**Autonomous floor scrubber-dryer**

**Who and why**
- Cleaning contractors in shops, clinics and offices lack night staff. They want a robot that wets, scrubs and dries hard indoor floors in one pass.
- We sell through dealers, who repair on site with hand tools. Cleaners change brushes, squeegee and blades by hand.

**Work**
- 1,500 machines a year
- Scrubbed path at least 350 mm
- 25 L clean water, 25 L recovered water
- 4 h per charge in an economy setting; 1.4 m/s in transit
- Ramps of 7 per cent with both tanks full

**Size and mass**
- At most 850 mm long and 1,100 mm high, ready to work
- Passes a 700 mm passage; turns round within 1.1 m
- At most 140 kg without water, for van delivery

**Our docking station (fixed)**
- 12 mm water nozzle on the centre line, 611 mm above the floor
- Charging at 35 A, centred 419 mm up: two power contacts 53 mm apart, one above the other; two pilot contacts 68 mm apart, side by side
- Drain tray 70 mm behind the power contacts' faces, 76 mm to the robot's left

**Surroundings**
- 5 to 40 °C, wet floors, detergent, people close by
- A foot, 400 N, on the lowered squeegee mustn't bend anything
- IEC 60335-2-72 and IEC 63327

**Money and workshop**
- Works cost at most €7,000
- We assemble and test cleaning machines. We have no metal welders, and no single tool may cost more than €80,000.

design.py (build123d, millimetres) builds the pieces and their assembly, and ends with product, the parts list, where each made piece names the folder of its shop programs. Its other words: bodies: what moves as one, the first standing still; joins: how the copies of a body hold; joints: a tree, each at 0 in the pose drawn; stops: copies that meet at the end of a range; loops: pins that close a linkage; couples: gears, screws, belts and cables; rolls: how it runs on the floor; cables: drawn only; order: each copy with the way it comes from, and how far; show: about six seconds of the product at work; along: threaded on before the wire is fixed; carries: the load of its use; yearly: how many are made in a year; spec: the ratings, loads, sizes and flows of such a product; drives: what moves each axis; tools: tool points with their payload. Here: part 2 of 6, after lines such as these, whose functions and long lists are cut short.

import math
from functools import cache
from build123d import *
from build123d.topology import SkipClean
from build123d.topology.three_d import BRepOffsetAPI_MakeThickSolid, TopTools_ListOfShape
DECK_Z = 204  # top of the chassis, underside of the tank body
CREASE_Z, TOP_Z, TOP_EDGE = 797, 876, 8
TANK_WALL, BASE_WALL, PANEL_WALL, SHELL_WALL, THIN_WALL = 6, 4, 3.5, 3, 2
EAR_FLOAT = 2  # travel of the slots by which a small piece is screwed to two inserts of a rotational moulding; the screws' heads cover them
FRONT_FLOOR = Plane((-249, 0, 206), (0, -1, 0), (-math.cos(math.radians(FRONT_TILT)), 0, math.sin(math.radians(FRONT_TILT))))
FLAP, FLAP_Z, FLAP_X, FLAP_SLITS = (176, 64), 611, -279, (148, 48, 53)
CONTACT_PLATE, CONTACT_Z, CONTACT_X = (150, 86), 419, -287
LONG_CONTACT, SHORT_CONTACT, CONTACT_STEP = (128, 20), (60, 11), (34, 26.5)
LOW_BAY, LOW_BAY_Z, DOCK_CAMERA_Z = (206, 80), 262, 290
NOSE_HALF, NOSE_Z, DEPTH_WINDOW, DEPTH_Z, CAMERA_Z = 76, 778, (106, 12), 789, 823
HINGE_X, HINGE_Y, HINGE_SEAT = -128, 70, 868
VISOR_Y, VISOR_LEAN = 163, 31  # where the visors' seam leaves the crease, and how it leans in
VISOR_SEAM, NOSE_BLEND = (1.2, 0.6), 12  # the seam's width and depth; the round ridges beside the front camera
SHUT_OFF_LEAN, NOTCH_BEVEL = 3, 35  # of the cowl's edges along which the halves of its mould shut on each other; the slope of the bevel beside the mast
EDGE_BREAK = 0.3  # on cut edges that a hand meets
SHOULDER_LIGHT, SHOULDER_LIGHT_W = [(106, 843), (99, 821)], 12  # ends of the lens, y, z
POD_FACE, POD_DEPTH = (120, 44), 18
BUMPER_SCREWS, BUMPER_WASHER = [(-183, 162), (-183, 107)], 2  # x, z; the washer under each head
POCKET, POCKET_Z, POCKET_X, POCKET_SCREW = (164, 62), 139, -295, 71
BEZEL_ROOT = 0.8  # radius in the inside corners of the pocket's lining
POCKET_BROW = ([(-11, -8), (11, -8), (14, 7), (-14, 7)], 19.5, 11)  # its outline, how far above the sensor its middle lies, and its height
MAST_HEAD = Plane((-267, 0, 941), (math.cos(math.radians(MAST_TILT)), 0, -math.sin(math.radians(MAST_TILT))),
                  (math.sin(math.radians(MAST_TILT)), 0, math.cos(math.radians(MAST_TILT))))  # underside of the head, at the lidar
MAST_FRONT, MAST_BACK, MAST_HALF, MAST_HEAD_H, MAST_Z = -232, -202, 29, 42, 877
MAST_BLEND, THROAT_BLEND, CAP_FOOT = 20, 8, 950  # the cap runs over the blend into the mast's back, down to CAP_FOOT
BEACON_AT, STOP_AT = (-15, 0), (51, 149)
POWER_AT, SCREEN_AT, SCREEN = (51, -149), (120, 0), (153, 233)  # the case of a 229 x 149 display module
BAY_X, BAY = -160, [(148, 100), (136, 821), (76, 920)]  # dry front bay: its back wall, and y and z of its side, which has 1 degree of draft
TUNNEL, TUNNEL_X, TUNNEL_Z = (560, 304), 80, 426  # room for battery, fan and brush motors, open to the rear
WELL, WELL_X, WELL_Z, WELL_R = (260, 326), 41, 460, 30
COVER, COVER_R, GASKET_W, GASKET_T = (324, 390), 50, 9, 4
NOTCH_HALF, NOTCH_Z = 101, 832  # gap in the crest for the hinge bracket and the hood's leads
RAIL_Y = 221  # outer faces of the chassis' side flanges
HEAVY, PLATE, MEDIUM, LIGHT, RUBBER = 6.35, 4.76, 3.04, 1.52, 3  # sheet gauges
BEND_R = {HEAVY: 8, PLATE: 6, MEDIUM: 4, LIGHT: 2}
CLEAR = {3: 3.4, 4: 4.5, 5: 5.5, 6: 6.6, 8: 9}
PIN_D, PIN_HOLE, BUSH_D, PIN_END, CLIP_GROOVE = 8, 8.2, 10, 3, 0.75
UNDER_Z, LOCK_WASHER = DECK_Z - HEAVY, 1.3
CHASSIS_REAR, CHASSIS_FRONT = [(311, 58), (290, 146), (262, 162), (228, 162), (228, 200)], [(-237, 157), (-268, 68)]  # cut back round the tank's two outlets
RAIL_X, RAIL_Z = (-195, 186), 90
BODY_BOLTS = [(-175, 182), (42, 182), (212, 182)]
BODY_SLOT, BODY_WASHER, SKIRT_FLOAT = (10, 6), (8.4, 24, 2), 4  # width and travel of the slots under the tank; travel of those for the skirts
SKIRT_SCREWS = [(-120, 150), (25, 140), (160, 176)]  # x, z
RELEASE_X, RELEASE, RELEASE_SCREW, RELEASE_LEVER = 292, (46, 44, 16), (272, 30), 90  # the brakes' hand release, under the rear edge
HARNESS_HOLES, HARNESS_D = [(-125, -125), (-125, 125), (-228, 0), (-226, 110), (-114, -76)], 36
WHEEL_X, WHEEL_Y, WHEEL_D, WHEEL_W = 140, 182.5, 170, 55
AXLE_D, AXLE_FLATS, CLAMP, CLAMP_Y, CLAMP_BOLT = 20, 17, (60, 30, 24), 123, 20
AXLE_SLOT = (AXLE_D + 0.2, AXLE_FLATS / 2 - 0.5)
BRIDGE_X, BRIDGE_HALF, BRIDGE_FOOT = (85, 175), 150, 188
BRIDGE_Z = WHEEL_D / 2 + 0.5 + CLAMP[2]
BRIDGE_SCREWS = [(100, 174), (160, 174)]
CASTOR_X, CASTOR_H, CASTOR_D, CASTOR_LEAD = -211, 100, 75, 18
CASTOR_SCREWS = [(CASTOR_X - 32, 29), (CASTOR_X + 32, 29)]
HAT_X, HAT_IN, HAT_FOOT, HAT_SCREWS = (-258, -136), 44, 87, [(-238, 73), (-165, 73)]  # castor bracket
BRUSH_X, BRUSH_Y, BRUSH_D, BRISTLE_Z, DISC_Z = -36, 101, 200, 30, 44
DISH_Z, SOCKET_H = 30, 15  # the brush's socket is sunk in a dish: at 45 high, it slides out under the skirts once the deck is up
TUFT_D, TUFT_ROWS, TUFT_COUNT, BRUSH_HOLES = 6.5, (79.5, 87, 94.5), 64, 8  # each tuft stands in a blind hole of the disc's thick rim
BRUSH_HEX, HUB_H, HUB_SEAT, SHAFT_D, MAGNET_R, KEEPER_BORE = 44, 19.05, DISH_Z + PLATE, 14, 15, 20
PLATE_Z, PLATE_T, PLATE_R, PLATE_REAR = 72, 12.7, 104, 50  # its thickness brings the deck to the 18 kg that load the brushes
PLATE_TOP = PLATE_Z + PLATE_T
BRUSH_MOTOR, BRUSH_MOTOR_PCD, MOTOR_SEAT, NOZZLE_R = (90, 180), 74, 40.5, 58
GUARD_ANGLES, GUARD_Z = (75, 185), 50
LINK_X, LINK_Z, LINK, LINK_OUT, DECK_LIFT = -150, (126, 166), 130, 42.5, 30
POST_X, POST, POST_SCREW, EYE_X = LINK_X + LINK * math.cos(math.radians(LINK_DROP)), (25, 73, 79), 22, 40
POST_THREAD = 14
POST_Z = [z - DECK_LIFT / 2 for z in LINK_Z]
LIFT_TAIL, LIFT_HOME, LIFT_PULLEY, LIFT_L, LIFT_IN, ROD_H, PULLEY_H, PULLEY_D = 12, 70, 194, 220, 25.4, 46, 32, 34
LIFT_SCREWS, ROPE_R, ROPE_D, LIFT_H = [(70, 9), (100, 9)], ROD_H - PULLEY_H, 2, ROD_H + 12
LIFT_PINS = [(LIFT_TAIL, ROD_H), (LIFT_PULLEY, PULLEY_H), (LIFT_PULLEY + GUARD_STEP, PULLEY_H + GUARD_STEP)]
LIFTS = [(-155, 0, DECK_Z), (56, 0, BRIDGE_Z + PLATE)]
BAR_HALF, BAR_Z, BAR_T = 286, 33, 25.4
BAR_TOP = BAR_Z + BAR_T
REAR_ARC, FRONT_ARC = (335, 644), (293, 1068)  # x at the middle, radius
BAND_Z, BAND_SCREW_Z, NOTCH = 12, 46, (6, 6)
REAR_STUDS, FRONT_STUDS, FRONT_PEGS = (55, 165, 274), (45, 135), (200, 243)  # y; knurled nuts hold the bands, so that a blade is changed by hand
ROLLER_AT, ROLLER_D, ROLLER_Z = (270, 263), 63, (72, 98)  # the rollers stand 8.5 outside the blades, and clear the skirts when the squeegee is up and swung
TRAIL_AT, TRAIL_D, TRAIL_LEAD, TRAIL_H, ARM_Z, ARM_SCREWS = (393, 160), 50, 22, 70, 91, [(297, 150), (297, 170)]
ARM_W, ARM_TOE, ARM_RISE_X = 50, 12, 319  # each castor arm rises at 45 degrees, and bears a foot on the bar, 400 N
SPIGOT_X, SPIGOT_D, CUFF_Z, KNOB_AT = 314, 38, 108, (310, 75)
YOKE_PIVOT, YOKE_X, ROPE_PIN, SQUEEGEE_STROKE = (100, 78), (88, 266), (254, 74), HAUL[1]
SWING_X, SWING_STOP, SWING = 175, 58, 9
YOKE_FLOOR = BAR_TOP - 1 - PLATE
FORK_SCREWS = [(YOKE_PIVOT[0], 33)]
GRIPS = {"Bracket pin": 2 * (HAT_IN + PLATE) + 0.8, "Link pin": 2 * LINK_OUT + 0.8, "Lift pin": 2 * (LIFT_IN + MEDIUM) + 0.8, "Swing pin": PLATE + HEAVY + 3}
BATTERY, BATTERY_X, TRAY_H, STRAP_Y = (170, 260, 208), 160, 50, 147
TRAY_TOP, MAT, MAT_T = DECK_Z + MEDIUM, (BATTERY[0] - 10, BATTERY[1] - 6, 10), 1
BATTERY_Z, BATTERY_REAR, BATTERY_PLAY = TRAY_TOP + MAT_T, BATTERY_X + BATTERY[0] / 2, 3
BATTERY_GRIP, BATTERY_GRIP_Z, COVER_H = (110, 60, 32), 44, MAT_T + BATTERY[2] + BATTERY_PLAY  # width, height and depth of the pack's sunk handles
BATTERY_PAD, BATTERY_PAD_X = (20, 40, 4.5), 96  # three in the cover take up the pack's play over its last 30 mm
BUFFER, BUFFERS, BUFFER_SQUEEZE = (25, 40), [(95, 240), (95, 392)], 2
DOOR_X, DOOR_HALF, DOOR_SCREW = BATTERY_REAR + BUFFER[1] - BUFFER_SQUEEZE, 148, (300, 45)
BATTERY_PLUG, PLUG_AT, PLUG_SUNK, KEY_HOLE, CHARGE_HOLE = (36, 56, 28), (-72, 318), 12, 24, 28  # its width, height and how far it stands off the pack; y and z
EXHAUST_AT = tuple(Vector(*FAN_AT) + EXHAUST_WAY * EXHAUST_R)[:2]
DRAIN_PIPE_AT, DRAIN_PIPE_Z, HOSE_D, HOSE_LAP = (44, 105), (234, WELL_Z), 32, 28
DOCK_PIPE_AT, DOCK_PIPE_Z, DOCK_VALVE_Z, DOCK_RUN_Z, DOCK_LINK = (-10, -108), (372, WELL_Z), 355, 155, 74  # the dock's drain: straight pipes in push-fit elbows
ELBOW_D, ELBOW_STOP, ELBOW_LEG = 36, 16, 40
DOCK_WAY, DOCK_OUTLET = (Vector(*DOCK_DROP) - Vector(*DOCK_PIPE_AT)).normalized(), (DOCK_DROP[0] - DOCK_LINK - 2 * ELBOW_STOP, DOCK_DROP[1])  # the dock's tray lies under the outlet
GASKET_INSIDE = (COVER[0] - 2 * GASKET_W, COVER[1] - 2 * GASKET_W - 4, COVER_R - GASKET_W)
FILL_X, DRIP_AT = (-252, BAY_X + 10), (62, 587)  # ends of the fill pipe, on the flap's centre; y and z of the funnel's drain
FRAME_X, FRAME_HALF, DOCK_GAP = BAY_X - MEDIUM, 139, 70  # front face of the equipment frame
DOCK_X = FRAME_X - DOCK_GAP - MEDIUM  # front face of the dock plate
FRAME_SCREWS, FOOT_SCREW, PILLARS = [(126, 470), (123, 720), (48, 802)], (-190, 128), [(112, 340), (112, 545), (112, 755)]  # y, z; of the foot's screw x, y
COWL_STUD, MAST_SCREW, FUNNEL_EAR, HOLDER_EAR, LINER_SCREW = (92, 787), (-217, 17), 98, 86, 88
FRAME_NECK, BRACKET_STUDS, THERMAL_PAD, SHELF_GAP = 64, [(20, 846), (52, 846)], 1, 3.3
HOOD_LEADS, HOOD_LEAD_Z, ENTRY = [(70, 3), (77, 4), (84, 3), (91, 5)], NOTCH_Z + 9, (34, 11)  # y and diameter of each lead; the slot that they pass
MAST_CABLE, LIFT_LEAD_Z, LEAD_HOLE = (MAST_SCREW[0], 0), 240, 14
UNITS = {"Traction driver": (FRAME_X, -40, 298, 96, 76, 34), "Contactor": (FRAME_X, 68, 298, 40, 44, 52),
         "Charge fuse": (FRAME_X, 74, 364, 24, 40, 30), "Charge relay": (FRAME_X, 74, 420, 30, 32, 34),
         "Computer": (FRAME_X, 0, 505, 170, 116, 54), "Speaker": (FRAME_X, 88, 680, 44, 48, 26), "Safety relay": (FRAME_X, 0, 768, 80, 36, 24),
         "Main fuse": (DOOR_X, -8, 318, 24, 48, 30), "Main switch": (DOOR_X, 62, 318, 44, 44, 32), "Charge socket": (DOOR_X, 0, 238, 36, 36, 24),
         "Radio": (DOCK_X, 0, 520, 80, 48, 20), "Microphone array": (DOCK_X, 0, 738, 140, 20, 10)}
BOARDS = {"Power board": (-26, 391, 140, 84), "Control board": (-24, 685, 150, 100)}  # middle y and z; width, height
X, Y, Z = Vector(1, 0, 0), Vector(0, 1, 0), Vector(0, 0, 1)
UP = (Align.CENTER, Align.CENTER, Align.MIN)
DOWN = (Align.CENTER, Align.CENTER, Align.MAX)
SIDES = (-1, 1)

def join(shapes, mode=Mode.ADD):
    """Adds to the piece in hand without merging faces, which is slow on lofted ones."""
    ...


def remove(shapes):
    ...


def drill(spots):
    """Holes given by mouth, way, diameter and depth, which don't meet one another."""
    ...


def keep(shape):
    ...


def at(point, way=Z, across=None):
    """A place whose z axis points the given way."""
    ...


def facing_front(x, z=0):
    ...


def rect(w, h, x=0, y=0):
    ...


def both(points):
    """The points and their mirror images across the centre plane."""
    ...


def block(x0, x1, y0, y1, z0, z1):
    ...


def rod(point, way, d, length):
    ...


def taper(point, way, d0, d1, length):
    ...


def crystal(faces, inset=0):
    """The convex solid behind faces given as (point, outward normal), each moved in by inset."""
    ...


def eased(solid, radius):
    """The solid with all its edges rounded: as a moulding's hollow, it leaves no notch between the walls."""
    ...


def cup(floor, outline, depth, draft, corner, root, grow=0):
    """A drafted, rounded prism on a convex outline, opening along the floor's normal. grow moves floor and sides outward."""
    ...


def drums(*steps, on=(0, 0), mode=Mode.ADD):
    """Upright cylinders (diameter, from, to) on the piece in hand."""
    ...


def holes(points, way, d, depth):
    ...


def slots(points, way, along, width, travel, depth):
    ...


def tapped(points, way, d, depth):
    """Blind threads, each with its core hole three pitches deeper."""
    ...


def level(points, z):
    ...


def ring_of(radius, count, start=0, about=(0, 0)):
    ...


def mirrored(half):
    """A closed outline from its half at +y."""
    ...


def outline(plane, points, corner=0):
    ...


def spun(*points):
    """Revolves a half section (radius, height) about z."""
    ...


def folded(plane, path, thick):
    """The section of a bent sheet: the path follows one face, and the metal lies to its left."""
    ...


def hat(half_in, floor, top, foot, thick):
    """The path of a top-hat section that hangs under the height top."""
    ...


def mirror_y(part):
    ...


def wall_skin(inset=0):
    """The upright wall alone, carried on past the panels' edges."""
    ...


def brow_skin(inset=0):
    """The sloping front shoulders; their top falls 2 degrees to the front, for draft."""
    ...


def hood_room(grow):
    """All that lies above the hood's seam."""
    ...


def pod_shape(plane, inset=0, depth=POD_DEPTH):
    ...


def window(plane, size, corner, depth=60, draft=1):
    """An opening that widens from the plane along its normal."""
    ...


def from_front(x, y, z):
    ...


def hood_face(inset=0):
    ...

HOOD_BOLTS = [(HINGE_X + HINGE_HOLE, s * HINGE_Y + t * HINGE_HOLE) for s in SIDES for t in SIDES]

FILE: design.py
@cache
def make_hood():
    with BuildPart() as hood:
        join(hood_room(-1.5))
        remove(hood_face(PANEL_WALL))
        for x in (-55, 22):  # ribs
            join(window(Plane((x, 0, TOP_Z - 13)), (1.8, 460), 0.5, 12))
        for y in (s * HINGE_Y + step for s in SIDES for step in (-30, 0, 30)):  # these lead the hinges' torque out of their pockets
            join(window(Plane((HINGE_X + 77, y, TOP_Z - 19)), (144, 1.8), 0.5, 18))
        keep(hood_face())
        remove(window(Plane((*SCREEN_AT, TOP_Z + 1), X, -Z), (SCREEN[0] + 1, SCREEN[1] + 1), 4, 10))
        remove([taper((x, y, TOP_Z + 1), -Z, 16.2, 16.4, 6) for x, y in (BEACON_AT, STOP_AT, POWER_AT)])
        remove([taper((x, y, HINGE_SEAT + 1), -Z, 6.5, 6.7, 6) for x, y in HOOD_BOLTS])
    return hood.part


NOSE_UNDER = ((-288, 0, 798), (-0.89, 0, -0.45))  # the facet through which the depth camera looks
NOSE_TOP = ((-243, 0, 876), (-0.025, 0, 1))
CAMERA_FACE = ((-303, 0, 844), (-0.96, 0, -0.28))


def nose_shape(inset=0, corner=0):
    """The faceted nose under the mast, with the housing of the front camera."""
    nose = crystal([((BAY_X + 30, 0, 0), X), NOSE_TOP, ((-243, 0, 876), (-0.866, 0, 0.5)), NOSE_UNDER, ((-279, 0, NOSE_Z), (-0.02, 0, -1)),
                    *(((-285, s * NOSE_HALF, 0), (-0.02, s, 0)) for s in SIDES), *(((-243, s * 42, 876), (-0.59, s * 0.57, 0.57)) for s in SIDES)], inset)
    slope = nose.faces().filter_by(lambda f: f.normal_at().X < -0.8 and f.normal_at().Z > 0)[0]
    nose = nose.fillet(NOSE_BLEND - inset, slope.edges().sort_by(SortBy.LENGTH).filter_by(lambda e: 0.3 < abs(e.tangent_at().Z) and abs(e.tangent_at().Y) > 0.1))
    housing = crystal([((-225, 0, 0), X), ((-303, 0, 844), (-0.48, 0, 0.88)), CAMERA_FACE, ((-292, 0, 806), (-0.1, 0, -1)), ((-243, 0, 873), (-0.03, 0, 1)),
                       *(((-303, s * 19, 844), (-0.33, s * 0.92, 0.22)) for s in SIDES)], inset)
    whole = eased(nose, corner).fuse(eased(housing, corner))
    if inset:
        return whole
    return whole.fillet(SHELL_WALL / 2, max(whole.faces(), key=lambda f: len(f.inner_wires())).inner_wires()[0].edges())


VISOR_SIDES = [((BAY_X, s * VISOR_Y, CREASE_Z), (-0.02, s * math.cos(math.radians(VISOR_LEAN)), math.sin(math.radians(VISOR_LEAN)))) for s in SIDES]


def visor_bounds(inset=0):
    """The seam of the two glossy shoulders beside the nose. Their feet reach the front panel's corners"""
    sill = ((BAY_X, 0, CREASE_Z), (-0.02, 0, -1))
    visors = crystal([((BAY_X + 30, 0, 0), X), sill, *VISOR_SIDES], inset)
    return visors.fuse(crystal([(FRONT_FLOOR.offset(0.5).origin, -FRONT_FLOOR.z_dir), sill], inset))


def visor_seam(side, grow=0):
    """The seam runs on across the foot as a groove."""
    (point, out), (width, depth) = VISOR_SIDES[side > 0], VISOR_SEAM
    out = Vector(out).normalized()
    slab = crystal([(point, -out), (Vector(point) + out * width, out), (FRONT_FLOOR.origin, -FRONT_FLOOR.z_dir), ((-300, 0, 0), -X), ((0, 0, CREASE_Z - 2), -Z), ((0, 0, TOP_Z), Z)], -grow)
    return slab - brow_skin(depth + grow)


def shoulder_window(side, grow=0):
    (y0, z0), (y1, z1) = SHOULDER_LIGHT
    plane = Plane((-275, side * (y0 + y1) / 2, (z0 + z1) / 2), (0, side * (y0 - y1), z0 - z1), X)
    return cup(plane, rect(math.hypot(y0 - y1, z0 - z1) + SHOULDER_LIGHT_W - 1, SHOULDER_LIGHT_W - 1), 70, 0.6, 5.3, 0, grow)


@cache
def shoulder_plane():
    """The plane that touches the right shoulder at its light; x runs along the light."""
    slope = brow_skin().faces().sort_by(SortBy.AREA)[-1]
    a, b = (min((p for p, _ in slope.find_intersection_points(Axis((-400, y, z), X))), key=lambda p: p.X) for y, z in SHOULDER_LIGHT)
    normal = slope.normal_at((a + b) / 2)
    return Plane((a + b) / 2, (a - b) - normal * normal.dot(a - b), normal)


NOTCH_FRONT = MAST_FRONT - 1 - SHELF_GAP
NOTCH_CORNER = Vector(NOTCH_FRONT, MAST_HALF + SHELF_GAP, NOSE_TOP[0][2] - NOSE_TOP[1][0] * (NOTCH_FRONT - NOSE_TOP[0][0]))


def shelf_notch(height, draft=0.5):
    """The cowl's notch round the mast's shelf and its seal."""
    return window(from_front(NOTCH_FRONT, 0, MAST_Z), (2 * NOTCH_CORNER.Y, height), 1, 130, draft)


def notch_bevel():
    """It widens to the rear, so that the notch's upper edges lean to the mould's pull"""
    (x, y, z), slope = NOTCH_CORNER, math.tan(math.radians(NOTCH_BEVEL))
    draft = slope * math.tan(math.radians(SHUT_OFF_LEAN)) + NOSE_TOP[1][0]
    return crystal([((x, 0, 0), -X), ((0, 0, z - 5), -Z), ((0, 0, z + 5), Z), *(((x, s * y, z), (-draft, s * slope, -1)) for s in SIDES)])


def nose_notch(height):
    """The nose is open below, for the dock plate"""
    return window(from_front(-256, 0, NOSE_Z + 7 - height / 2), (2 * NOSE_HALF - 16, height), 1, 130, SHUT_OFF_LEAN)


def visor_hollow(inset, corner=0):
    """The room behind the visors. Its floor, on which the nose's walls end, falls to the rear from just under their sill"""
    room = brow_skin(inset) & crystal([((-276, 0, CREASE_Z + 1.8), (-math.tan(math.radians(SHUT_OFF_LEAN)), 0, -1))])
    return room.fillet(corner, room.edges().filter_by(GeomType.BSPLINE).sort_by(Axis.Z)[-1:]) if corner else room


@cache
def make_cowl():
    with BuildPart() as cowl:
        add(brow_skin() & visor_bounds())
        add(nose_shape())
        fillet(cowl.edges(Select.NEW).filter_by(lambda e: e.center().Z > CREASE_Z + 10 and e.center().X < FRAME_X), SHELL_WALL / 2)
        for s in SIDES:  # ears; they lie on the front frame, which carries the cameras too
            join(block(FRAME_X - SHELL_WALL, FRAME_X, *sorted((s * (NOSE_HALF + 1), s * (COWL_STUD[0] + 8))), COWL_STUD[1] - 7, COWL_STUD[1] + 7))
        remove([visor_hollow(SHELL_WALL, SHELL_WALL / 2), nose_shape(SHELL_WALL, SHELL_WALL / 2)])
        for s in SIDES:
            remove(rod((FRAME_X - 5, s * COWL_STUD[0], COWL_STUD[1]), X, CLEAR[4], 8))
            remove([shoulder_window(s), visor_seam(s)])
        remove(block(FRAME_X, 0, -200, 200, 700, 900))
        remove([shelf_notch(16), notch_bevel()])
        remove(nose_notch(14))
        remove(window(from_front(-295, 0, DEPTH_Z), DEPTH_WINDOW, 5.8, 25))
        remove(taper((-305, 0, CAMERA_Z), X, 16, 16.6, 17))
    return cowl.part


COWL_GASKET = ([(116, 856), (116, 874.5), (NOSE_HALF - 0.5, 874.5), (NOSE_HALF - 1, 876.7), (MAST_HALF, 876.7), (MAST_HALF, 870)], 6)  # half its outline, which the cowl presses down by 1.7; its thickness
SHELF_SEAL, CREST_CORD = (5, 10), 6


def make_cowl_gasket():
    """Stuck to the head of the front frame; the cowl's rear edge presses on its two wings"""
    half, thick = COWL_GASKET
    with BuildPart() as gasket:
        extrude(outline(Plane.XY, [*half, *((-y, z) for y, z in half[::-1])]), thick)
    return gasket.part


def make_shelf_seal():
    """Stuck round the edge of the mast's shelf; the cowl's notch squeezes it"""
    (thick, high), front, back = SHELF_SEAL, MAST_FRONT - 1, FRAME_X - COWL_GASKET[1]
    with BuildPart() as seal:
        add(block(front - thick + 0.2, back, -MAST_HALF - thick, MAST_HALF + thick, MAST_Z - high, MAST_Z))
        add(block(front, back, -MAST_HALF, MAST_HALF, MAST_Z - high, MAST_Z), mode=Mode.SUBTRACT)
    return seal.part


def make_crest_cord():
    """Lies in the wedge between the frame's back and the tank's crest"""
    with BuildPart() as cord:
        add(rod((BAY_X + 2.6, -NOTCH_HALF + 3, NOTCH_Z - 1.2), Y, CREST_CORD, 2 * NOTCH_HALF - 6))
    return cord.part


def make_right_lens():
    with BuildPart() as lens:
        add(shoulder_window(1, -0.1))
        split(bisect_by=shoulder_plane().offset(0.6), keep=Keep.BOTTOM)
        split(bisect_by=shoulder_plane().offset(0.6 - SHELL_WALL))
        split(bisect_by=facing_front(lens.part.bounding_box().max.X - 3))  # flat for the gate
    return lens.part


def make_left_lens():
    return mirror_y(make_right_lens())


def mast_back(x=MAST_BACK):
    return (x, 0, MAST_Z), (1, 0, -0.015)


def blended(faces, radius, inset):
    """All that lies behind two faces which meet in an edge along y, with that edge rounded."""
    solid = crystal(faces, inset)
    return solid.fillet(radius - inset, solid.edges().filter_by(Axis.Y).sort_by_distance(MAST_HEAD.origin)[:1])


def mast_outline(inset=0, back=MAST_BACK):
    faces = [*(((0, s * MAST_HALF, MAST_Z), (0, s, -0.045)) for s in SIDES), ((0, 0, MAST_Z), -Z), ((0, 0, 1030), Z), mast_back(back), ((-299, 0, 951), (-1, 0, -0.14))]
    solid = crystal(faces, inset)
    for end, radius in ((0, 16), (-1, 4)):
        solid = solid.fillet(radius - inset, solid.edges().filter_by(lambda e: abs(e.tangent_at().Z) > 0.8).sort_by(Axis.X)[::1 + 2 * end][:2])
    return solid


def mast_shape(inset=0):
    return mast_outline(inset) - blended([(MAST_HEAD.origin, MAST_HEAD.z_dir), ((MAST_FRONT, 0, MAST_Z), (1, 0, 0.015))], THROAT_BLEND, -inset)


def mast_roof(inset=0):
    return blended([(MAST_HEAD.offset(MAST_HEAD_H + SHELL_WALL).origin, MAST_HEAD.z_dir), mast_back()], MAST_BLEND, inset)


def cap_room():
    """All that lies above the seam between the mast and its cap."""
    return block(-400, -100, -100, 100, CAP_FOOT, 1100) - mast_roof(SHELL_WALL)


@cache
def mast_casting():
    with BuildPart() as mast:
        add(mast_shape())
        add(mast_shape(SHELL_WALL), mode=Mode.SUBTRACT)
        add(cap_room(), mode=Mode.SUBTRACT)
        add(taper(MAST_HEAD.origin - Z * 15, Z, 47, 48, 30), mode=Mode.SUBTRACT)  # for the lidar
    return mast.part


def mast_holes():
    return [(Vector(*spot, MAST_Z), Z, d, SHELL_WALL + d / 2) for spot, d in (*((p, CLEAR[4]) for p in both([MAST_SCREW])), (MAST_CABLE, LEAD_HOLE))]


def make_mast():
    with BuildPart() as mast:
        add(mast_casting())
        drill(mast_holes())
    return mast.part


CAP_SCREWS = [MAST_HEAD.location * Pos(0, s * 14, MAST_HEAD_H + SHELL_WALL) for s in SIDES]
CAP_SEAT, CAP_LIP = MAST_HEAD.offset(MAST_HEAD_H), (6, 36, 2)  # the lips run from and to, and are so high


def make_mast_cap():
    """In the frame of its underside."""
    rim = CAP_SEAT.to_local_coords(section(mast_outline(back=MAST_BACK + 20), CAP_SEAT, mode=Mode.PRIVATE).face())
    with BuildPart() as cap:
        extrude(rim, 30, both=True)
        add(CAP_SEAT.to_local_coords((mast_roof() & cap_room()).solid()), mode=Mode.INTERSECT)
        outside = CAP_SEAT.to_local_coords(mast_roof().shell())
        fillet(cap.edges().filter_by(lambda e: outside.distance_to(e @ 0.5) < 0.01 and (abs((e @ 0.5).Y) > 1 or (e @ 0.5).X < 0)), 2.5)
        for s in SIDES:  # lips that locate it
            add(block(*CAP_LIP[:2], *sorted((s * 26.2, s * 29.4)), -CAP_LIP[2], 0))
        holes([(0, s * 14, 0) for s in SIDES], Z, CLEAR[3], SHELL_WALL)
    return cap.part


def neck_cover_shape(inset=0):
    back = MAST_FRONT - 0.7
    return crystal([((back + 9, 0, 0), X), ((back - 2.5, 0, 919), (-1, 0, 0.22)), ((back, 0, 919), (-0.05, 0, 1)), ((back, 0, MAST_Z + 1), (-0.05, 0, -1)),
                    *(((back, s * 28, 919), (-0.1, s, -0.2)) for s in SIDES)], inset)


NECK_FACE = Plane((MAST_FRONT, 0, MAST_Z), -Y, (-1, 0, -0.015))


def make_neck_cover():
    with BuildPart() as cover:
        add(neck_cover_shape())
        add(eased(neck_cover_shape(THIN_WALL), THIN_WALL / 2), mode=Mode.SUBTRACT)
        split(bisect_by=NECK_FACE)
    return cover.part


POD_SLOT, POD_LEAD = (78, 17), 12


@cache
def make_pod_cover():
    with BuildPart() as pod:
        add(pod_shape(Plane.XY, 0, POD_DEPTH - 0.5))
        add(pod_shape(Plane.XY, 2.5, POD_DEPTH + 2), mode=Mode.SUBTRACT)
        with BuildSketch():
            SlotOverall(*POD_SLOT)
        extrude(amount=3, mode=Mode.SUBTRACT)
        add(window(Plane((0, POD_FACE[1] / 2, POD_LEAD - 3)), (6, 12), 1, POD_DEPTH, 2), mode=Mode.SUBTRACT)  # for the lead, on the side toward the body
    return pod.part


# Dock fittings, the funnel and the contact holder in the frame of the dock plate's front face: z points forward
FUNNEL_H = DOCK_X - FLAP_X - 2.5
FUNNEL_RIM = (FLAP[0] - 4.2, FLAP[1] - 4.2)


def ears(reach, width, inside):
    """Two screw ears at the level of the dock plate."""
    for s in SIDES:
        add(block(*sorted((s * inside, s * (reach + 7))), -width / 2, width / 2, 0, SHELL_WALL))
    holes([(s * reach, 0, 0) for s in SIDES], Z, CLEAR[3], SHELL_WALL)


FILL_COLLAR, DRIP_SPOUT = (31, 9), (-DRIP_AT[0], DRIP_AT[1] - FLAP_Z)


def make_funnel():
    """Catches what drips from the dock's nozzle, and drains it below the flap's slits; the fill pipe passes its collar."""
    bore, high = FILL_COLLAR
    with BuildPart() as funnel:
        add(window(Plane((0, 0, FUNNEL_H), X, -Z), FUNNEL_RIM, 18, FUNNEL_H, 0.6))
        ears(FUNNEL_EAR, 16, FUNNEL_RIM[0] / 2 - 1)
        add(window(Plane.XY.offset(SHELL_WALL), (FUNNEL_RIM[0] - 5.2, FUNNEL_RIM[1] - 5.2), 15.4, FUNNEL_H, 0.6), mode=Mode.SUBTRACT)
        add([taper((0, 0, 0), Z, bore + 5, bore + 4.6, high), taper((*DRIP_SPOUT, 0), -Z, 7, 6.6, 14)])
        floors = funnel.faces().filter_by(Plane.XY).filter_by_position(Axis.Z, SHELL_WALL - 0.1, SHELL_WALL + 0.1).sort_by(Axis.X)
        fillet([*floors[1].edges(), floors[0].edges().sort_by(Axis.X)[-1], floors[2].edges().sort_by(Axis.X)[0]], SHELL_WALL / 2)  # roots of wall, collar and ears
        fillet(funnel.faces().filter_by(Plane.XY).sort_by(Axis.Z)[1].inner_wires()[0].edges(), 1)  # root of the spout
        add([taper((0, 0, 0), Z, bore - 0.1, bore + 0.1, high), taper((*DRIP_SPOUT, SHELL_WALL), -Z, 4.4, 4, 17)], mode=Mode.SUBTRACT)
    return funnel.part


def make_flap():
    """The slit rubber cap through which the dock's nozzle reaches the fill valve; z = 0 is its inner face."""
    long, high, step = FLAP_SLITS
    with BuildPart() as flap:
        extrude(outline(Plane.XY.offset(-7), rect(*FLAP), 20), amount=9.5)
        fillet(flap.faces().sort_by(Axis.Z)[-1].edges(), 1.5)
        extrude(outline(Plane.XY, rect(FLAP[0] - 4, FLAP[1] - 4), 18), amount=-7, mode=Mode.SUBTRACT)
        with BuildSketch():
            Rectangle(long, 1.2)
            with GridLocations(step, 0, 3, 1):
                Rectangle(1.2, high)
        extrude(amount=3, mode=Mode.SUBTRACT)
    return flap.part


HOLDER_H = DOCK_X - CONTACT_X
CONTACTS = {"Long contact": [(0, s * CONTACT_STEP[1]) for s in SIDES], "Short contact": [(s * CONTACT_STEP[0], 0) for s in SIDES]}
STUD_STEP = {"Long contact": 45, "Short contact": 18}
STUDS = [(x + s * STUD_STEP[name], y) for name, spots in CONTACTS.items() for x, y in spots for s in SIDES]
LUGGED, CONTACT_SLEEVE, LUG_T = (0, 3), (7, SHELL_WALL + 0.2), 1  # on the two studs that carry 35 A, a brass sleeve takes the nut's pressure past the plastic


def holder_shape(inset=0):
    return cup(Plane((0, 0, HOLDER_H), X, -Z), rect(*CONTACT_PLATE), HOLDER_H + 2 * inset, 1, 6, 2 + inset / 2, -inset)


def make_contact_holder():
    with BuildPart() as holder:
        add(holder_shape())
        ears(HOLDER_EAR, 30, CONTACT_PLATE[0] / 2 - 1)
        add(holder_shape(SHELL_WALL), mode=Mode.SUBTRACT)
        holes(level(STUDS, HOLDER_H), -Z, CLEAR[4], SHELL_WALL)
        holes(level([STUDS[k] for k in LUGGED], HOLDER_H), -Z, CONTACT_SLEEVE[0] + 0.2, SHELL_WALL)
    return holder.part


def contact(name, size):
    with BuildPart() as strip:
        extrude(outline(Plane.XY, rect(*size), 4), amount=MEDIUM)
        holes([(s * STUD_STEP[name], 0, 0) for s in SIDES], Z, 4, MEDIUM)
    return strip.part


@cache
def make_long_contact():
    return contact("Long contact", LONG_CONTACT)


@cache
def make_short_contact():
    return contact("Short contact", SHORT_CONTACT)


CAMERA_HOUSING, LINER_HOLE = ([(-6, -11), (6, -11), (46, 20), (-46, 20)], 50), (-262, 268)  # its outline round the dock camera and its length; x and z of the hole in each side
LINER_WALL, LINER_ROOT = 2.5, 1.2  # the radius where the camera's housing meets the bay's walls


def liner_bay(inset):
    return cup(facing_front(DOCK_X, LOW_BAY_Z), rect(LOW_BAY[0] + 3, LOW_BAY[1] + 3), 80 + 2 * inset, 1, 6, 4, -inset)


def liner_housing(grow):
    corners, length = CAMERA_HOUSING
    return cup(from_front(DOCK_X - length, 0, DOCK_CAMERA_Z), corners, length + 10, 1, 4, 1, grow)


def liner_shape(inset=0):
    return liner_bay(inset) - liner_housing(inset)


@cache
def liner_moulding():
    hollow, bay, housing = liner_shape(LINER_WALL), liner_bay(LINER_WALL).shell(), liner_housing(LINER_WALL).shell()
    roots = hollow.edges().filter_by(lambda e: max(bay.distance_to(e @ 0.5), housing.distance_to(e @ 0.5)) < 0.01)
    with BuildPart() as liner:
        join(liner_shape())
        remove(hollow.fillet(LINER_ROOT, roots))
        remove([rod((DOCK_X - 4, s * LINER_SCREW, LOW_BAY_Z), X, CLEAR[3], 5) for s in SIDES])
        remove(rod((DOCK_X - CAMERA_HOUSING[1] - 4, 0, DOCK_CAMERA_Z), X, 18.4, 5))
        keep(wall_skin(PANEL_WALL + 0.5))
    return liner.part


def liner_holes():
    return [(Vector(LINER_HOLE[0], s * (LOW_BAY[0] / 2 + 3), LINER_HOLE[1]), Y * -s, 8, 8) for s in SIDES]


def make_bay_liner():
    with BuildPart() as liner:
        join(liner_moulding())
        drill(liner_holes())
    return liner.part


def bezel_brow(inset=0, root=0):
    """The hollow boss over the bumper's sensor."""
    corners, middle, high = POCKET_BROW
    return cup(Plane((0, middle, high), X, -Z), corners, high, 3, 3, root and root + inset, -inset)


def make_bezel():
    """Lines the bumper's pocket; z = 0 lies on the pocket's floor."""
    with BuildPart() as bezel:
        extrude(outline(Plane.XY, rect(POCKET[0] - 4, POCKET[1] - 4), 26), amount=2.5)
        add(window(Plane((0, 0, 6), X, -Z), (116, 40), 17, 4, 8))  # raised frame
        add(window(Plane.XY.offset(2.5), (112, 36), 15, 5, 8), mode=Mode.SUBTRACT)
        for s in SIDES:  # vanes beside the sensor
            add(window(Plane((s * 24, 0, 5.5), X, -Z), (1.8, 38), 0.5, 4, 2))
        add(bezel_brow())
        floors = bezel.faces().filter_by(Plane.XY).filter_by_position(Axis.Z, 2.4, 2.6).sort_by(SortBy.AREA)
        fillet([*(e for bay in floors[:-1] for e in bay.edges()), *floors[-1].inner_wires()[0].edges()], BEZEL_ROOT)
        add(bezel_brow(THIN_WALL, BEZEL_ROOT), mode=Mode.SUBTRACT)
        slots([(s * POCKET_SCREW, 0, 0) for s in SIDES], Z, X, CLEAR[4], EAR_FLOAT, 3)
        holes([(0, 0, 0)], Z, 16.2, 3)
    return bezel.part


DISH, DISH_DEPTH, COVER_RIB, COVER_RIB_STEP = (276, 342), GASKET_T + 5, (1.7, 18), (50, 44)  # crest and top of the ribs


def cover_dish(inset=0):
    return cup(Plane.XY.offset(-DISH_DEPTH), rect(*DISH), 30, 3, WELL_R, 6, -inset)


def make_tank_cover():
    """The clear cover of the recovery tank. Its grid of ribs, 24 deep, bears the fan's 10 kPa at 8 MPa and serves as a grip"""
    crest, top = COVER_RIB
    deep = top + DISH_DEPTH - 1
    with BuildPart() as grid:
        for k in range(-2, 3):
            add(window(Plane((k * COVER_RIB_STEP[0], 0, top), X, -Z), (crest, COVER[1]), 0.5, deep, 0.6))
        for k in range(-3, 4):
            add(window(Plane((0, k * COVER_RIB_STEP[1], top), X, -Z), (COVER[0], crest), 0.5, deep, 0.6))
        keep(crystal([(way * s * half / 2 + Z * (SHELL_WALL - 0.5), Z + way * s * 0.35) for way, half in zip((X, Y), DISH) for s in SIDES]))
        keep(cover_dish(SHELL_WALL / 2))
    with BuildPart() as cover:
        extrude(outline(Plane.XY, rect(*COVER), COVER_R), amount=SHELL_WALL)
        add(cover_dish())
        add(cover_dish(SHELL_WALL), mode=Mode.SUBTRACT)
        split(bisect_by=Plane.XY.offset(SHELL_WALL), keep=Keep.BOTTOM)
        add(grid.part)
    return cover.part


def make_cover_gasket():
    with BuildPart() as gasket:
        extrude(outline(Plane.XY, rect(*COVER), COVER_R), amount=GASKET_T)
        extrude(outline(Plane.XY, rect(*GASKET_INSIDE[:2]), GASKET_INSIDE[2]), amount=GASKET_T, mode=Mode.SUBTRACT)
    return gasket.part


DISC_WALL, KEEPER_SCREWS, BRISTLE_IN = 3, ring_of(MAGNET_R + 1, 3, 0), 76

RIM_HOLES = ring_of(TUFT_ROWS[1], BRUSH_HOLES)
TUFTS = [p for row, r in enumerate(TUFT_ROWS) for k, p in enumerate(ring_of(r, TUFT_COUNT, 180 / TUFT_COUNT * (row != 1))) if row != 1 or k % (TUFT_COUNT // BRUSH_HOLES)]


@cache
def make_brush_disc():
    """The spinning disc throws the solution against the wall of its dish, at whose foot it falls through six holes. Its rim, 14 thick, is cored by the tufts' holes, 11 deep"""
    r, top, low, floor = BRUSH_D / 2, DISC_Z, DISC_Z - DISC_WALL, DISH_Z - DISC_WALL
    with BuildPart() as disc:
        spun((KEEPER_BORE / 2, floor), (BRISTLE_IN - 0.8, floor), (BRISTLE_IN - 0.6, BRISTLE_Z), (r, BRISTLE_Z),
             (r - 0.4, top - 2), (r - 2.4, top), (BRISTLE_IN - 1.7, top), (BRISTLE_IN - 2, DISH_Z), (KEEPER_BORE / 2, DISH_Z))
        with BuildSketch(Plane.XY.offset(DISH_Z)):
            RegularPolygon(BRUSH_HEX / 2 + 3, 6, major_radius=False)
        extrude(amount=SOCKET_H, taper=0.6)
        with BuildSketch(Plane.XY.offset(DISH_Z + SOCKET_H)):
            RegularPolygon(BRUSH_HEX / 2 + 0.45, 6, major_radius=False)
        extrude(amount=-SOCKET_H, taper=0.6, mode=Mode.SUBTRACT)
        holes(level(KEEPER_SCREWS, floor), Z, CLEAR[3], DISC_WALL)
        holes(level(ring_of(BRISTLE_IN - 8, 6, 30), floor), Z, 10, DISC_WALL)
        remove([taper((x, y, BRISTLE_Z), Z, 7.2, 7, top - BRISTLE_Z) for x, y in RIM_HOLES])
        add([taper((x, y, BRISTLE_Z), Z, TUFT_D + 0.1, TUFT_D - 0.1, low - BRISTLE_Z) for x, y in TUFTS], mode=Mode.SUBTRACT)
    return disc.part


# ---------------------------------------------------------------- chassis and running gear
def across_x(x):
    """A plane for sections in y and z, which are extruded rearward."""
    return Plane.YZ.offset(x)


def along_x(y):
    """A plane for outlines in x and z."""
    return Plane.XZ.offset(-y)


def pin_holes(spots, d, half):
    holes([(x, -half, z) for x, z in spots], Y, d, 2 * half)


def lift_screws(k):
    return [(LIFTS[k][0] + u, y) for u, y in both(LIFT_SCREWS)]


STRAP_SCREWS = [(BATTERY_X + s * 55, STRAP_Y) for s in SIDES]


@cache
def make_chassis():
    edge = RAIL_Y - HEAVY - BEND_R[HEAVY]
    with BuildPart() as chassis:
        path = [(-RAIL_Y, RAIL_Z), (-RAIL_Y, DECK_Z), (RAIL_Y, DECK_Z), (RAIL_Y, RAIL_Z)]
        extrude(folded(across_x(RAIL_X[0]), path[::-1], HEAVY), RAIL_X[1] - RAIL_X[0], dir=X)
        extrude(outline(Plane.XY.offset(UNDER_Z), mirrored([*CHASSIS_REAR, (RAIL_X[1], edge), (RAIL_X[0], edge), *CHASSIS_FRONT])), HEAVY, dir=Z)
        for spots, d in ((both([(BRUSH_X, BRUSH_Y)]), BRUSH_MOTOR[0] + 16), (HARNESS_HOLES + [DRAIN_PIPE_AT], HARNESS_D), ([(LIFTS[0][0] + LIFT_PULLEY + ROPE_R - 2, 0)], 16),
                         ([EXHAUST_AT], 48), (lift_screws(0), 4), (both([FOOT_SCREW, RELEASE_SCREW]), 5), (both([*HAT_SCREWS, *BRIDGE_SCREWS, *STRAP_SCREWS, DOOR_SCREW]), 6)):
            holes(level(spots, UNDER_Z), Z, d, HEAVY)
        for x, y in both(BODY_BOLTS):  # they point at the middle of the tank, about which it shrinks
            slots([(x, y, UNDER_Z)], Z, (x, y, 0), *BODY_SLOT, HEAVY)
        pin_holes(BUMPER_SCREWS, 6, RAIL_Y)
        pin_holes(SKIRT_SCREWS[2:], CLEAR[6], RAIL_Y)
        slots([(x, -RAIL_Y, z) for x, z in SKIRT_SCREWS[:2]], Y, X, CLEAR[6] + 0.4, SKIRT_FLOAT, 2 * RAIL_Y)
    return chassis.part


OUTLET_CLIP = Plane((DOCK_OUTLET[0] + 34, -HAT_IN - PLATE, DOCK_RUN_Z - ELBOW_LEG + 11), X, -Y)


def make_castor_bracket():
    """Carries the castor and the front pivots of the deck links"""
    with BuildPart() as bracket:
        extrude(folded(across_x(HAT_X[0]), hat(HAT_IN, CASTOR_H, UNDER_Z, HAT_FOOT, PLATE), PLATE), HAT_X[1] - HAT_X[0], dir=X)
        holes(level(both(CASTOR_SCREWS), CASTOR_H), Z, CLEAR[6], PLATE)
        holes(level(both(HAT_SCREWS), UNDER_Z), -Z, CLEAR[6], PLATE)
        pin_holes([(LINK_X, z) for z in LINK_Z], PIN_HOLE, HAT_IN + PLATE)
        holes([OUTLET_CLIP.origin], Y, 4, PLATE)
    return bracket.part


CLAMP_BOLTS = [(WHEEL_X + s * CLAMP_BOLT, CLAMP_Y) for s in SIDES]


def make_axle_bridge():
    with BuildPart() as bridge:
        extrude(folded(across_x(BRIDGE_X[0]), hat(BRIDGE_HALF - PLATE, BRIDGE_Z, UNDER_Z, BRIDGE_FOOT, PLATE), PLATE), BRIDGE_X[1] - BRIDGE_X[0], dir=X)
        for spots, d in ((both(CLAMP_BOLTS), CLEAR[8]), (both(FORK_SCREWS), CLEAR[5]), (lift_screws(1), 4)):
            holes(level(spots, BRIDGE_Z), Z, d, PLATE)
        holes(level(both(BRIDGE_SCREWS), UNDER_Z), -Z, CLEAR[6], PLATE)
    return bridge.part


@cache
def make_axle_clamp():
    """Two of these squeeze the flats of a hub motor's axle"""
    length, width, height = CLAMP
    with BuildPart() as clamp:
        Box(length, width, height, align=DOWN)
        Box(AXLE_SLOT[0], width, AXLE_SLOT[1], align=DOWN, mode=Mode.SUBTRACT)
        holes([(s * CLAMP_BOLT, 0, 0) for s in SIDES], -Z, CLEAR[8], height)
    return clamp.part


def pivot_pin(grip):
    """A bright bar with a groove for an E-clip DIN 6799 6 at each end."""
    r, end = PIN_D / 2, grip / 2 + CLIP_GROOVE + PIN_END
    half = [(0, end), (r - 0.5, end), (r, end - 0.5), (r, grip / 2 + CLIP_GROOVE), (3, grip / 2 + CLIP_GROOVE), (3, grip / 2), (r, grip / 2)]
    with BuildPart() as pin:
        spun(*half, *((x, -z) for x, z in half[::-1]))
    return pin.part


@cache
def make_bracket_pin():
    return pivot_pin(GRIPS["Bracket pin"])


@cache
def make_link_pin():
    return pivot_pin(GRIPS["Link pin"])


@cache
def make_lift_pin():
    return pivot_pin(GRIPS["Lift pin"])


@cache
def make_swing_pin():
    return pivot_pin(GRIPS["Swing pin"])


# ---------------------------------------------------------------- brush deck and lifts
BRUSHES = [(BRUSH_X, s * BRUSH_Y) for s in SIDES]
MOTOR_SCREWS = [p for spot in BRUSHES for p in ring_of(BRUSH_MOTOR_PCD / 2, 4, 45, spot)]
NOZZLES = [(x + NOZZLE_R, y) for x, y in BRUSHES]
GUARD_MID, GUARD_HALF = sum(GUARD_ANGLES) / 2, (GUARD_ANGLES[1] - GUARD_ANGLES[0]) / 2
GUARD_PLACES = [Pos(BRUSH_X, s * BRUSH_Y) * Rot(0, 0, s * GUARD_MID) for s in SIDES]
GUARD_SCREWS, RIM_THREAD = [-48, 0, 48], 10


def radial(radius, angle, z, way=1):
    """A place on an arc about the origin, with z pointing outward, or inward."""
    out = X.rotate(Axis.Z, angle)
    return at(out * radius + Z * z, out * way)


GUARD_SEATS = [place * radial(PLATE_R, a, PLATE_Z + PLATE_T / 2) for place in GUARD_PLACES for a in GUARD_SCREWS]


def make_deck_plate():
    with BuildPart() as plate:
        with BuildSketch(Plane.XY.offset(PLATE_Z)) as shape:
            with Locations(*BRUSHES):
                Circle(PLATE_R)
            with Locations((PLATE_REAR, 0)):
                Rectangle(150, 2 * BRUSH_Y, align=(Align.MAX, Align.CENTER))
                Rectangle(50, 500, align=(Align.MIN, Align.CENTER), mode=Mode.SUBTRACT)  # clears the wheels
            fillet(shape.vertices(), 8)
        extrude(amount=PLATE_T)
        for spots, d in ((BRUSHES, MOTOR_SEAT), (MOTOR_SCREWS + [(EYE_X, 0)], CLEAR[6]), (both([(POST_X, POST_SCREW)]), CLEAR[8]), (NOZZLES, 8)):
            holes(level(spots, PLATE_Z), Z, d, PLATE_T)
        for seat in map(Plane, GUARD_SEATS):
            tapped([seat.origin + seat.z_dir], -seat.z_dir, 4, RIM_THREAD + 1)
    return plate.part


def make_deck_post():
    with BuildPart() as post:
        Box(*POST, align=UP)
        pin_holes([(0, z - PLATE_TOP) for z in POST_Z], PIN_HOLE, POST[1] / 2)
        tapped([(0, s * POST_SCREW, 0) for s in SIDES], Z, 8, POST_THREAD)
    return post.part


@cache
def make_deck_link():
    with BuildPart() as link:
        with BuildSketch():
            SlotCenterToCenter(LINK, 24)
        extrude(amount=PLATE)
        holes([(s * LINK / 2, 0, 0) for s in SIDES], Z, BUSH_D, PLATE)
    return link.part


def curved_strip(radius, thick, z0, z1, half_angle, screws, z, notches=(), edge_break=0):
    """A strip rolled about z, with its inner face at the radius and its middle on +x."""
    with BuildPart() as strip:
        revolve(outline(Plane.XZ.rotated((0, 0, -half_angle)), rect(thick, z1 - z0, radius + thick / 2, (z0 + z1) / 2)), Axis.Z, 2 * half_angle)
        if edge_break:
            chamfer(strip.edges().filter_by(lambda e: e.length > 2 * thick), edge_break)
        add([radial(radius - 1, a, z) * rod((0, 0, 0), Z, CLEAR[4], thick + 2) for a in screws], mode=Mode.SUBTRACT)
        for a in notches:
            add(block(radius - 1, radius + thick + 1, -NOTCH[0] / 2, NOTCH[0] / 2, z0, z0 + NOTCH[1]).rotate(Axis.Z, a), mode=Mode.SUBTRACT)
    return strip.part


def arc_angle(y, arc):
    return math.degrees(math.asin(y / arc[1]))


REAR_ANGLES = [s * arc_angle(y, REAR_ARC) for s in SIDES for y in REAR_STUDS]
FRONT_ANGLES = [s * arc_angle(y, FRONT_ARC) for y in FRONT_STUDS + FRONT_PEGS for s in SIDES]
REAR_END, FRONT_END = arc_angle(BAR_HALF - 2, REAR_ARC), arc_angle(BAR_HALF, FRONT_ARC)
STRIPS = {  # the sizes of curved_strip
    "Splash guard": (PLATE_R, RUBBER, GUARD_Z, PLATE_TOP + 3, GUARD_HALF, GUARD_SCREWS, PLATE_Z + PLATE_T / 2),
    "Rear blade": (REAR_ARC[1], RUBBER, 0, BAR_TOP, REAR_END, REAR_ANGLES, BAND_SCREW_Z),
    "Rear band": (REAR_ARC[1] + RUBBER, LIGHT, BAND_Z, BAR_TOP, REAR_END, REAR_ANGLES, BAND_SCREW_Z),
    "Front blade": (FRONT_ARC[1] - RUBBER, RUBBER, 0, BAR_TOP, FRONT_END, FRONT_ANGLES, BAND_SCREW_Z, [2.8 * (k - 4.5) for k in range(10)]),
    "Front band": (FRONT_ARC[1] - RUBBER - LIGHT, LIGHT, BAND_Z, BAR_TOP, FRONT_END, FRONT_ANGLES, BAND_SCREW_Z)}


@cache
def make_splash_guard():
    return curved_strip(*STRIPS["Splash guard"])


HUB_MAGNETS, MAGNET_SEAT, KEY = ring_of(MAGNET_R, 3, 60), (10.1, 3), (5, 9.3)  # DIN 6885 key 5 x 5


@cache
def make_brush_hub():
    """The hexagon that turns a brush; three magnets hold the disc up."""
    with BuildPart() as hub:
        with BuildSketch():
            RegularPolygon(BRUSH_HEX / 2, 6, major_radius=False)
        extrude(amount=HUB_H)
        chamfer(hub.faces().sort_by(Axis.Z)[0].edges(), 1)
        drums((SHAFT_D, 0, HUB_H), mode=Mode.SUBTRACT)
        add(block(0, KEY[1], -KEY[0] / 2, KEY[0] / 2, 0, HUB_H), mode=Mode.SUBTRACT)
        holes(level(HUB_MAGNETS, 0), Z, *MAGNET_SEAT)
    return hub.part


@cache
def make_keeper():
    """The steel plate in the brush's socket, on which the magnets pull."""
    with BuildPart() as keeper:
        with BuildSketch():
            RegularPolygon(BRUSH_HEX / 2 - 0.2, 6, major_radius=False)
            fillet(vertices(), 3)
        extrude(amount=PLATE)
        drums((KEEPER_BORE, 0, PLATE), mode=Mode.SUBTRACT)
        holes(level(KEEPER_SCREWS, 0), Z, 3, PLATE)
    return keeper.part


@cache
def make_lift_channel():
    out = LIFT_IN + MEDIUM
    with BuildPart() as channel:
        extrude(folded(across_x(0), [(-out, LIFT_H), (-out, 0), (out, 0), (out, LIFT_H)], MEDIUM), LIFT_L, dir=X)
        extrude(outline(Plane.XY, rect(28, 20, LIFT_PULLEY + 6), 5), MEDIUM, mode=Mode.SUBTRACT)  # for the rope and its eye
        pin_holes(LIFT_PINS, PIN_HOLE, out)
        holes(level(both(LIFT_SCREWS), 0), Z, CLEAR[4], MEDIUM)
    return channel.part


PULLEY_HUB, PULLEY_W, PULLEY_GROOVE, PULLEY_BORE = 16, 12, 2.65, 8.2


@cache
def make_pulley():
    r, end, bore = PULLEY_D / 2, LIFT_IN - 0.4, PULLEY_BORE / 2
    half = [(bore, end), (PULLEY_HUB / 2, end), (PULLEY_HUB / 2, PULLEY_W / 2), (r, PULLEY_W / 2), (r, PULLEY_GROOVE / 2), (ROPE_R - ROPE_D / 2, PULLEY_GROOVE / 2)]
    with BuildPart() as pulley:
        spun(*half, *((x, -z) for x, z in half[::-1]))
    return pulley.part


# ---------------------------------------------------------------- squeegee
REAR_CENTRE, FRONT_CENTRE = Pos(REAR_ARC[0] - REAR_ARC[1], 0), Pos(FRONT_ARC[0] - FRONT_ARC[1], 0)
BAND_SEATS = [*(REAR_CENTRE * radial(REAR_ARC[1], a, BAND_SCREW_Z) for a in REAR_ANGLES), *(FRONT_CENTRE * radial(FRONT_ARC[1], a, BAND_SCREW_Z, -1) for a in FRONT_ANGLES)]
STUD_SEATS, PEG_SEATS = BAND_SEATS[:-2 * len(FRONT_PEGS)], BAND_SEATS[-2 * len(FRONT_PEGS):]
PORT_D, BAR_END = 32, BAR_HALF - 2


def make_squeegee_bar():
    with BuildPart() as bar:
        with BuildSketch(Plane.XY.offset(BAR_Z)):
            with Locations(REAR_CENTRE):
                Circle(REAR_ARC[1])
            with Locations(FRONT_CENTRE):
                Circle(FRONT_ARC[1], mode=Mode.SUBTRACT)
            Rectangle(800, 2 * BAR_END, mode=Mode.INTERSECT)
        extrude(amount=BAR_T)
        for spots, d in (([(SPIGOT_X, 0)], PORT_D), (both([KNOB_AT, ROLLER_AT]), 6), (both(ARM_SCREWS), 5)):
            holes(level(spots, BAR_Z), Z, d, BAR_T)
        for seat in map(Plane, BAND_SEATS):
            tapped([seat.origin + seat.z_dir], -seat.z_dir, 4, RIM_THREAD + 1)
    return bar.part


def make_rear_blade():
    return curved_strip(*STRIPS["Rear blade"])


def make_front_blade():
    return curved_strip(*STRIPS["Front blade"])


def make_rear_band():
    return curved_strip(*STRIPS["Rear band"], edge_break=EDGE_BREAK)


def make_front_band():
    return curved_strip(*STRIPS["Front band"], edge_break=EDGE_BREAK)


SPIGOT_BORE, SPIGOT_TAIL, SPIGOT_H, SPIGOT_FIT = 27, 20, 24, PORT_D + 0.05


def make_spigot():
    """Its knurled tail is pressed into the bar; the 38 mm cuff of the suction hose pushes over it"""
    r, tail = SPIGOT_D / 2, SPIGOT_FIT / 2
    with BuildPart() as spigot:
        spun((SPIGOT_BORE / 2, -SPIGOT_TAIL), (tail - 0.8, -SPIGOT_TAIL), (tail, 0.8 - SPIGOT_TAIL), (tail, 0), (r, 0), (r, SPIGOT_H - 1), (r - 1, SPIGOT_H), (SPIGOT_BORE / 2, SPIGOT_H))
    return spigot.part


@cache
def make_castor_arm():
    """At y = 0; the same piece stands on both sides."""
    with BuildPart() as arm:
        extrude(folded(along_x(0), [(ARM_SCREWS[0][0] - ARM_TOE, BAR_TOP), (ARM_RISE_X, BAR_TOP), (ARM_RISE_X + ARM_Z - BAR_TOP, ARM_Z), (TRAIL_AT[0] + 14, ARM_Z)], HEAVY), ARM_W / 2, both=True)
        holes([(x, y - TRAIL_AT[1], BAR_TOP) for x, y in ARM_SCREWS], Z, CLEAR[5], HEAVY)
        holes([(TRAIL_AT[0], 0, ARM_Z)], Z, CLEAR[8], HEAVY)
    return arm.part


def make_carrier():
    """Swings on the yoke; the squeegee slides into its two slots and is clamped by hand"""
    x, y = KNOB_AT
    with BuildPart() as carrier:
        with BuildSketch(Plane.XY.offset(BAR_TOP)) as shape:
            Polygon(*mirrored([(SWING_X - 18, 18), (SWING_X + SWING_STOP, 24.5), (275, 18), (292, y + 20), (x + 14, y + 20), (x + 14, 26), (290, 26)]), align=None)
            fillet(shape.vertices(), 8)
            with Locations((x + 20, -y), (x + 20, y)):
                SlotCenterToCenter(40, CLEAR[6], mode=Mode.SUBTRACT)
            SlotArc(CenterArc((SWING_X, 0), SWING_STOP, -SWING + 0.2, 2 * SWING - 0.4), PIN_D + 0.4, mode=Mode.SUBTRACT)
        extrude(amount=HEAVY)  # its webs bear a foot on the bar between the castors
        holes([(SWING_X, 0, BAR_TOP)], Z, BUSH_D, HEAVY)
    return carrier.part


def make_yoke():
    top = YOKE_PIVOT[1] + 10
    with BuildPart() as yoke:
        extrude(folded(across_x(YOKE_X[0]), [(-LINK_OUT, top), (-LINK_OUT, YOKE_FLOOR), (LINK_OUT, YOKE_FLOOR), (LINK_OUT, top)], PLATE), YOKE_X[1] - YOKE_X[0], dir=X)
        pin_holes([YOKE_PIVOT], BUSH_D, LINK_OUT)
        pin_holes([ROPE_PIN], PIN_HOLE, LINK_OUT)
        holes([(SWING_X, 0, YOKE_FLOOR), (SWING_X + SWING_STOP, 0, YOKE_FLOOR)], Z, PIN_HOLE, PLATE)
    return yoke.part


def make_yoke_fork():
    out, low = HAT_IN + PLATE, YOKE_PIVOT[1] - 13
    with BuildPart() as fork:
        extrude(folded(across_x(YOKE_PIVOT[0]), [(out, low), (out, BRIDGE_Z), (-out, BRIDGE_Z), (-out, low)], PLATE), 15, both=True)
        pin_holes([YOKE_PIVOT], PIN_HOLE, out)
        holes(level(both(FORK_SCREWS), BRIDGE_Z), -Z, CLEAR[5], PLATE)
    return fork.part


# ---------------------------------------------------------------- frames and straps
def make_battery_mat():
    """The pack glides on it at 40 N."""
    with BuildPart() as mat:
        extrude(outline(Plane.XY, rect(*MAT[:2]), MAT[2]), amount=MAT_T)
    return mat.part


def make_battery_tray():
    """Open to the rear; the door's buffers press the pack against its front wall, which is low enough for the fan to come out over it."""
    half = BATTERY[0] / 2
    with BuildPart() as tray:
        extrude(folded(along_x(0), [(-half - MEDIUM, TRAY_H), (-half - MEDIUM, 0), (half, 0)], MEDIUM), STRAP_Y + 10, both=True)
        holes([(x - BATTERY_X, y, 0) for x, y in both(STRAP_SCREWS)], Z, CLEAR[6], MEDIUM)
    return tray.part


def saddle(half_in, height, foot, width, screws, d):
    """A strap that stands on z = 0 and runs along y."""
    path = [(-foot, 0), (-half_in, 0), (-half_in, height), (half_in, height), (half_in, 0), (foot, 0)]
    with BuildPart() as strap:
        extrude(folded(across_x(0), path, LIGHT), width / 2, both=True)
        holes(level(both(screws), 0), Z, CLEAR[d], LIGHT)
    return strap.part


def make_battery_cover():
    return saddle(BATTERY[1] / 2 + BATTERY_PLAY, COVER_H, STRAP_Y + 10, BATTERY[0] - 10, [(x - BATTERY_X, y) for x, y in STRAP_SCREWS], 6)


def make_battery_pad():
    with BuildPart() as pad:
        extrude(outline(Plane.XY, rect(*BATTERY_PAD[:2])), BATTERY_PAD[2])
    return pad.part


def make_battery_door():
    """Closes the tunnel, and carries the main fuse, the main switch and the socket for a hand charger. With its two screws out and the plug pulled, the pack slides out rearward by its handle."""
    toe, heel = DOOR_SCREW[0] + 10, DOOR_X + 9
    with BuildPart() as door:
        extrude(folded(along_x(0), [(DOOR_X, TUNNEL_Z - 5), (DOOR_X, DECK_Z), (toe, DECK_Z)], MEDIUM), DOOR_HALF, both=True)
        extrude(outline(Plane.XY.offset(DECK_Z), mirrored([(toe, CHASSIS_REAR[0][1]), (heel, DOOR_HALF - 10), (heel, DOOR_HALF), (DOOR_X, DOOR_HALF)])), TUNNEL_Z, dir=Z, mode=Mode.INTERSECT)
        fillet(door.edges().filter_by(Axis.X).group_by(Axis.Z)[-1], 8)
        holes(level(both([DOOR_SCREW]), DECK_Z), Z, CLEAR[6], MEDIUM)
        holes([(DOOR_X, s * y, z) for s in SIDES for y, z in BUFFERS], X, CLEAR[6], MEDIUM)
        holes(unit_holes(DOOR_X), X, 4, MEDIUM)  # for clinch studs
        holes([UNITS["Main switch"][:3]], X, KEY_HOLE, MEDIUM)
        holes([UNITS["Charge socket"][:3]], X, CHARGE_HOLE, MEDIUM)
    return door.part


def unit_place(name):
    x, y, z = UNITS[name][:3]
    return facing_front(x).location * Pos(-y, z)


def unit_screws(name):
    """In the unit's own frame."""
    w, h = UNITS[name][3:5]
    return [(s * (w / 2 + 6), v) for s in SIDES for v in ((8 - h / 2, h / 2 - 8) if h > 50 else (0,))]


def unit_holes(face):
    return [(face, UNITS[name][1] - u, UNITS[name][2] + v) for name in UNITS if UNITS[name][0] == face for u, v in unit_screws(name)]


def board_holes(name):
    w, h = BOARDS[name][2:]
    return [(u, v) for u, v in rect(w - 10, h - 10)]


BOARD_POSTS = [(y - u, z + v) for name, (y, z, *_) in BOARDS.items() for u, v in board_holes(name)]
ENTRY_AT = (FRAME_X, (HOOD_LEADS[0][0] + HOOD_LEADS[-1][0]) / 2, HOOD_LEAD_Z)
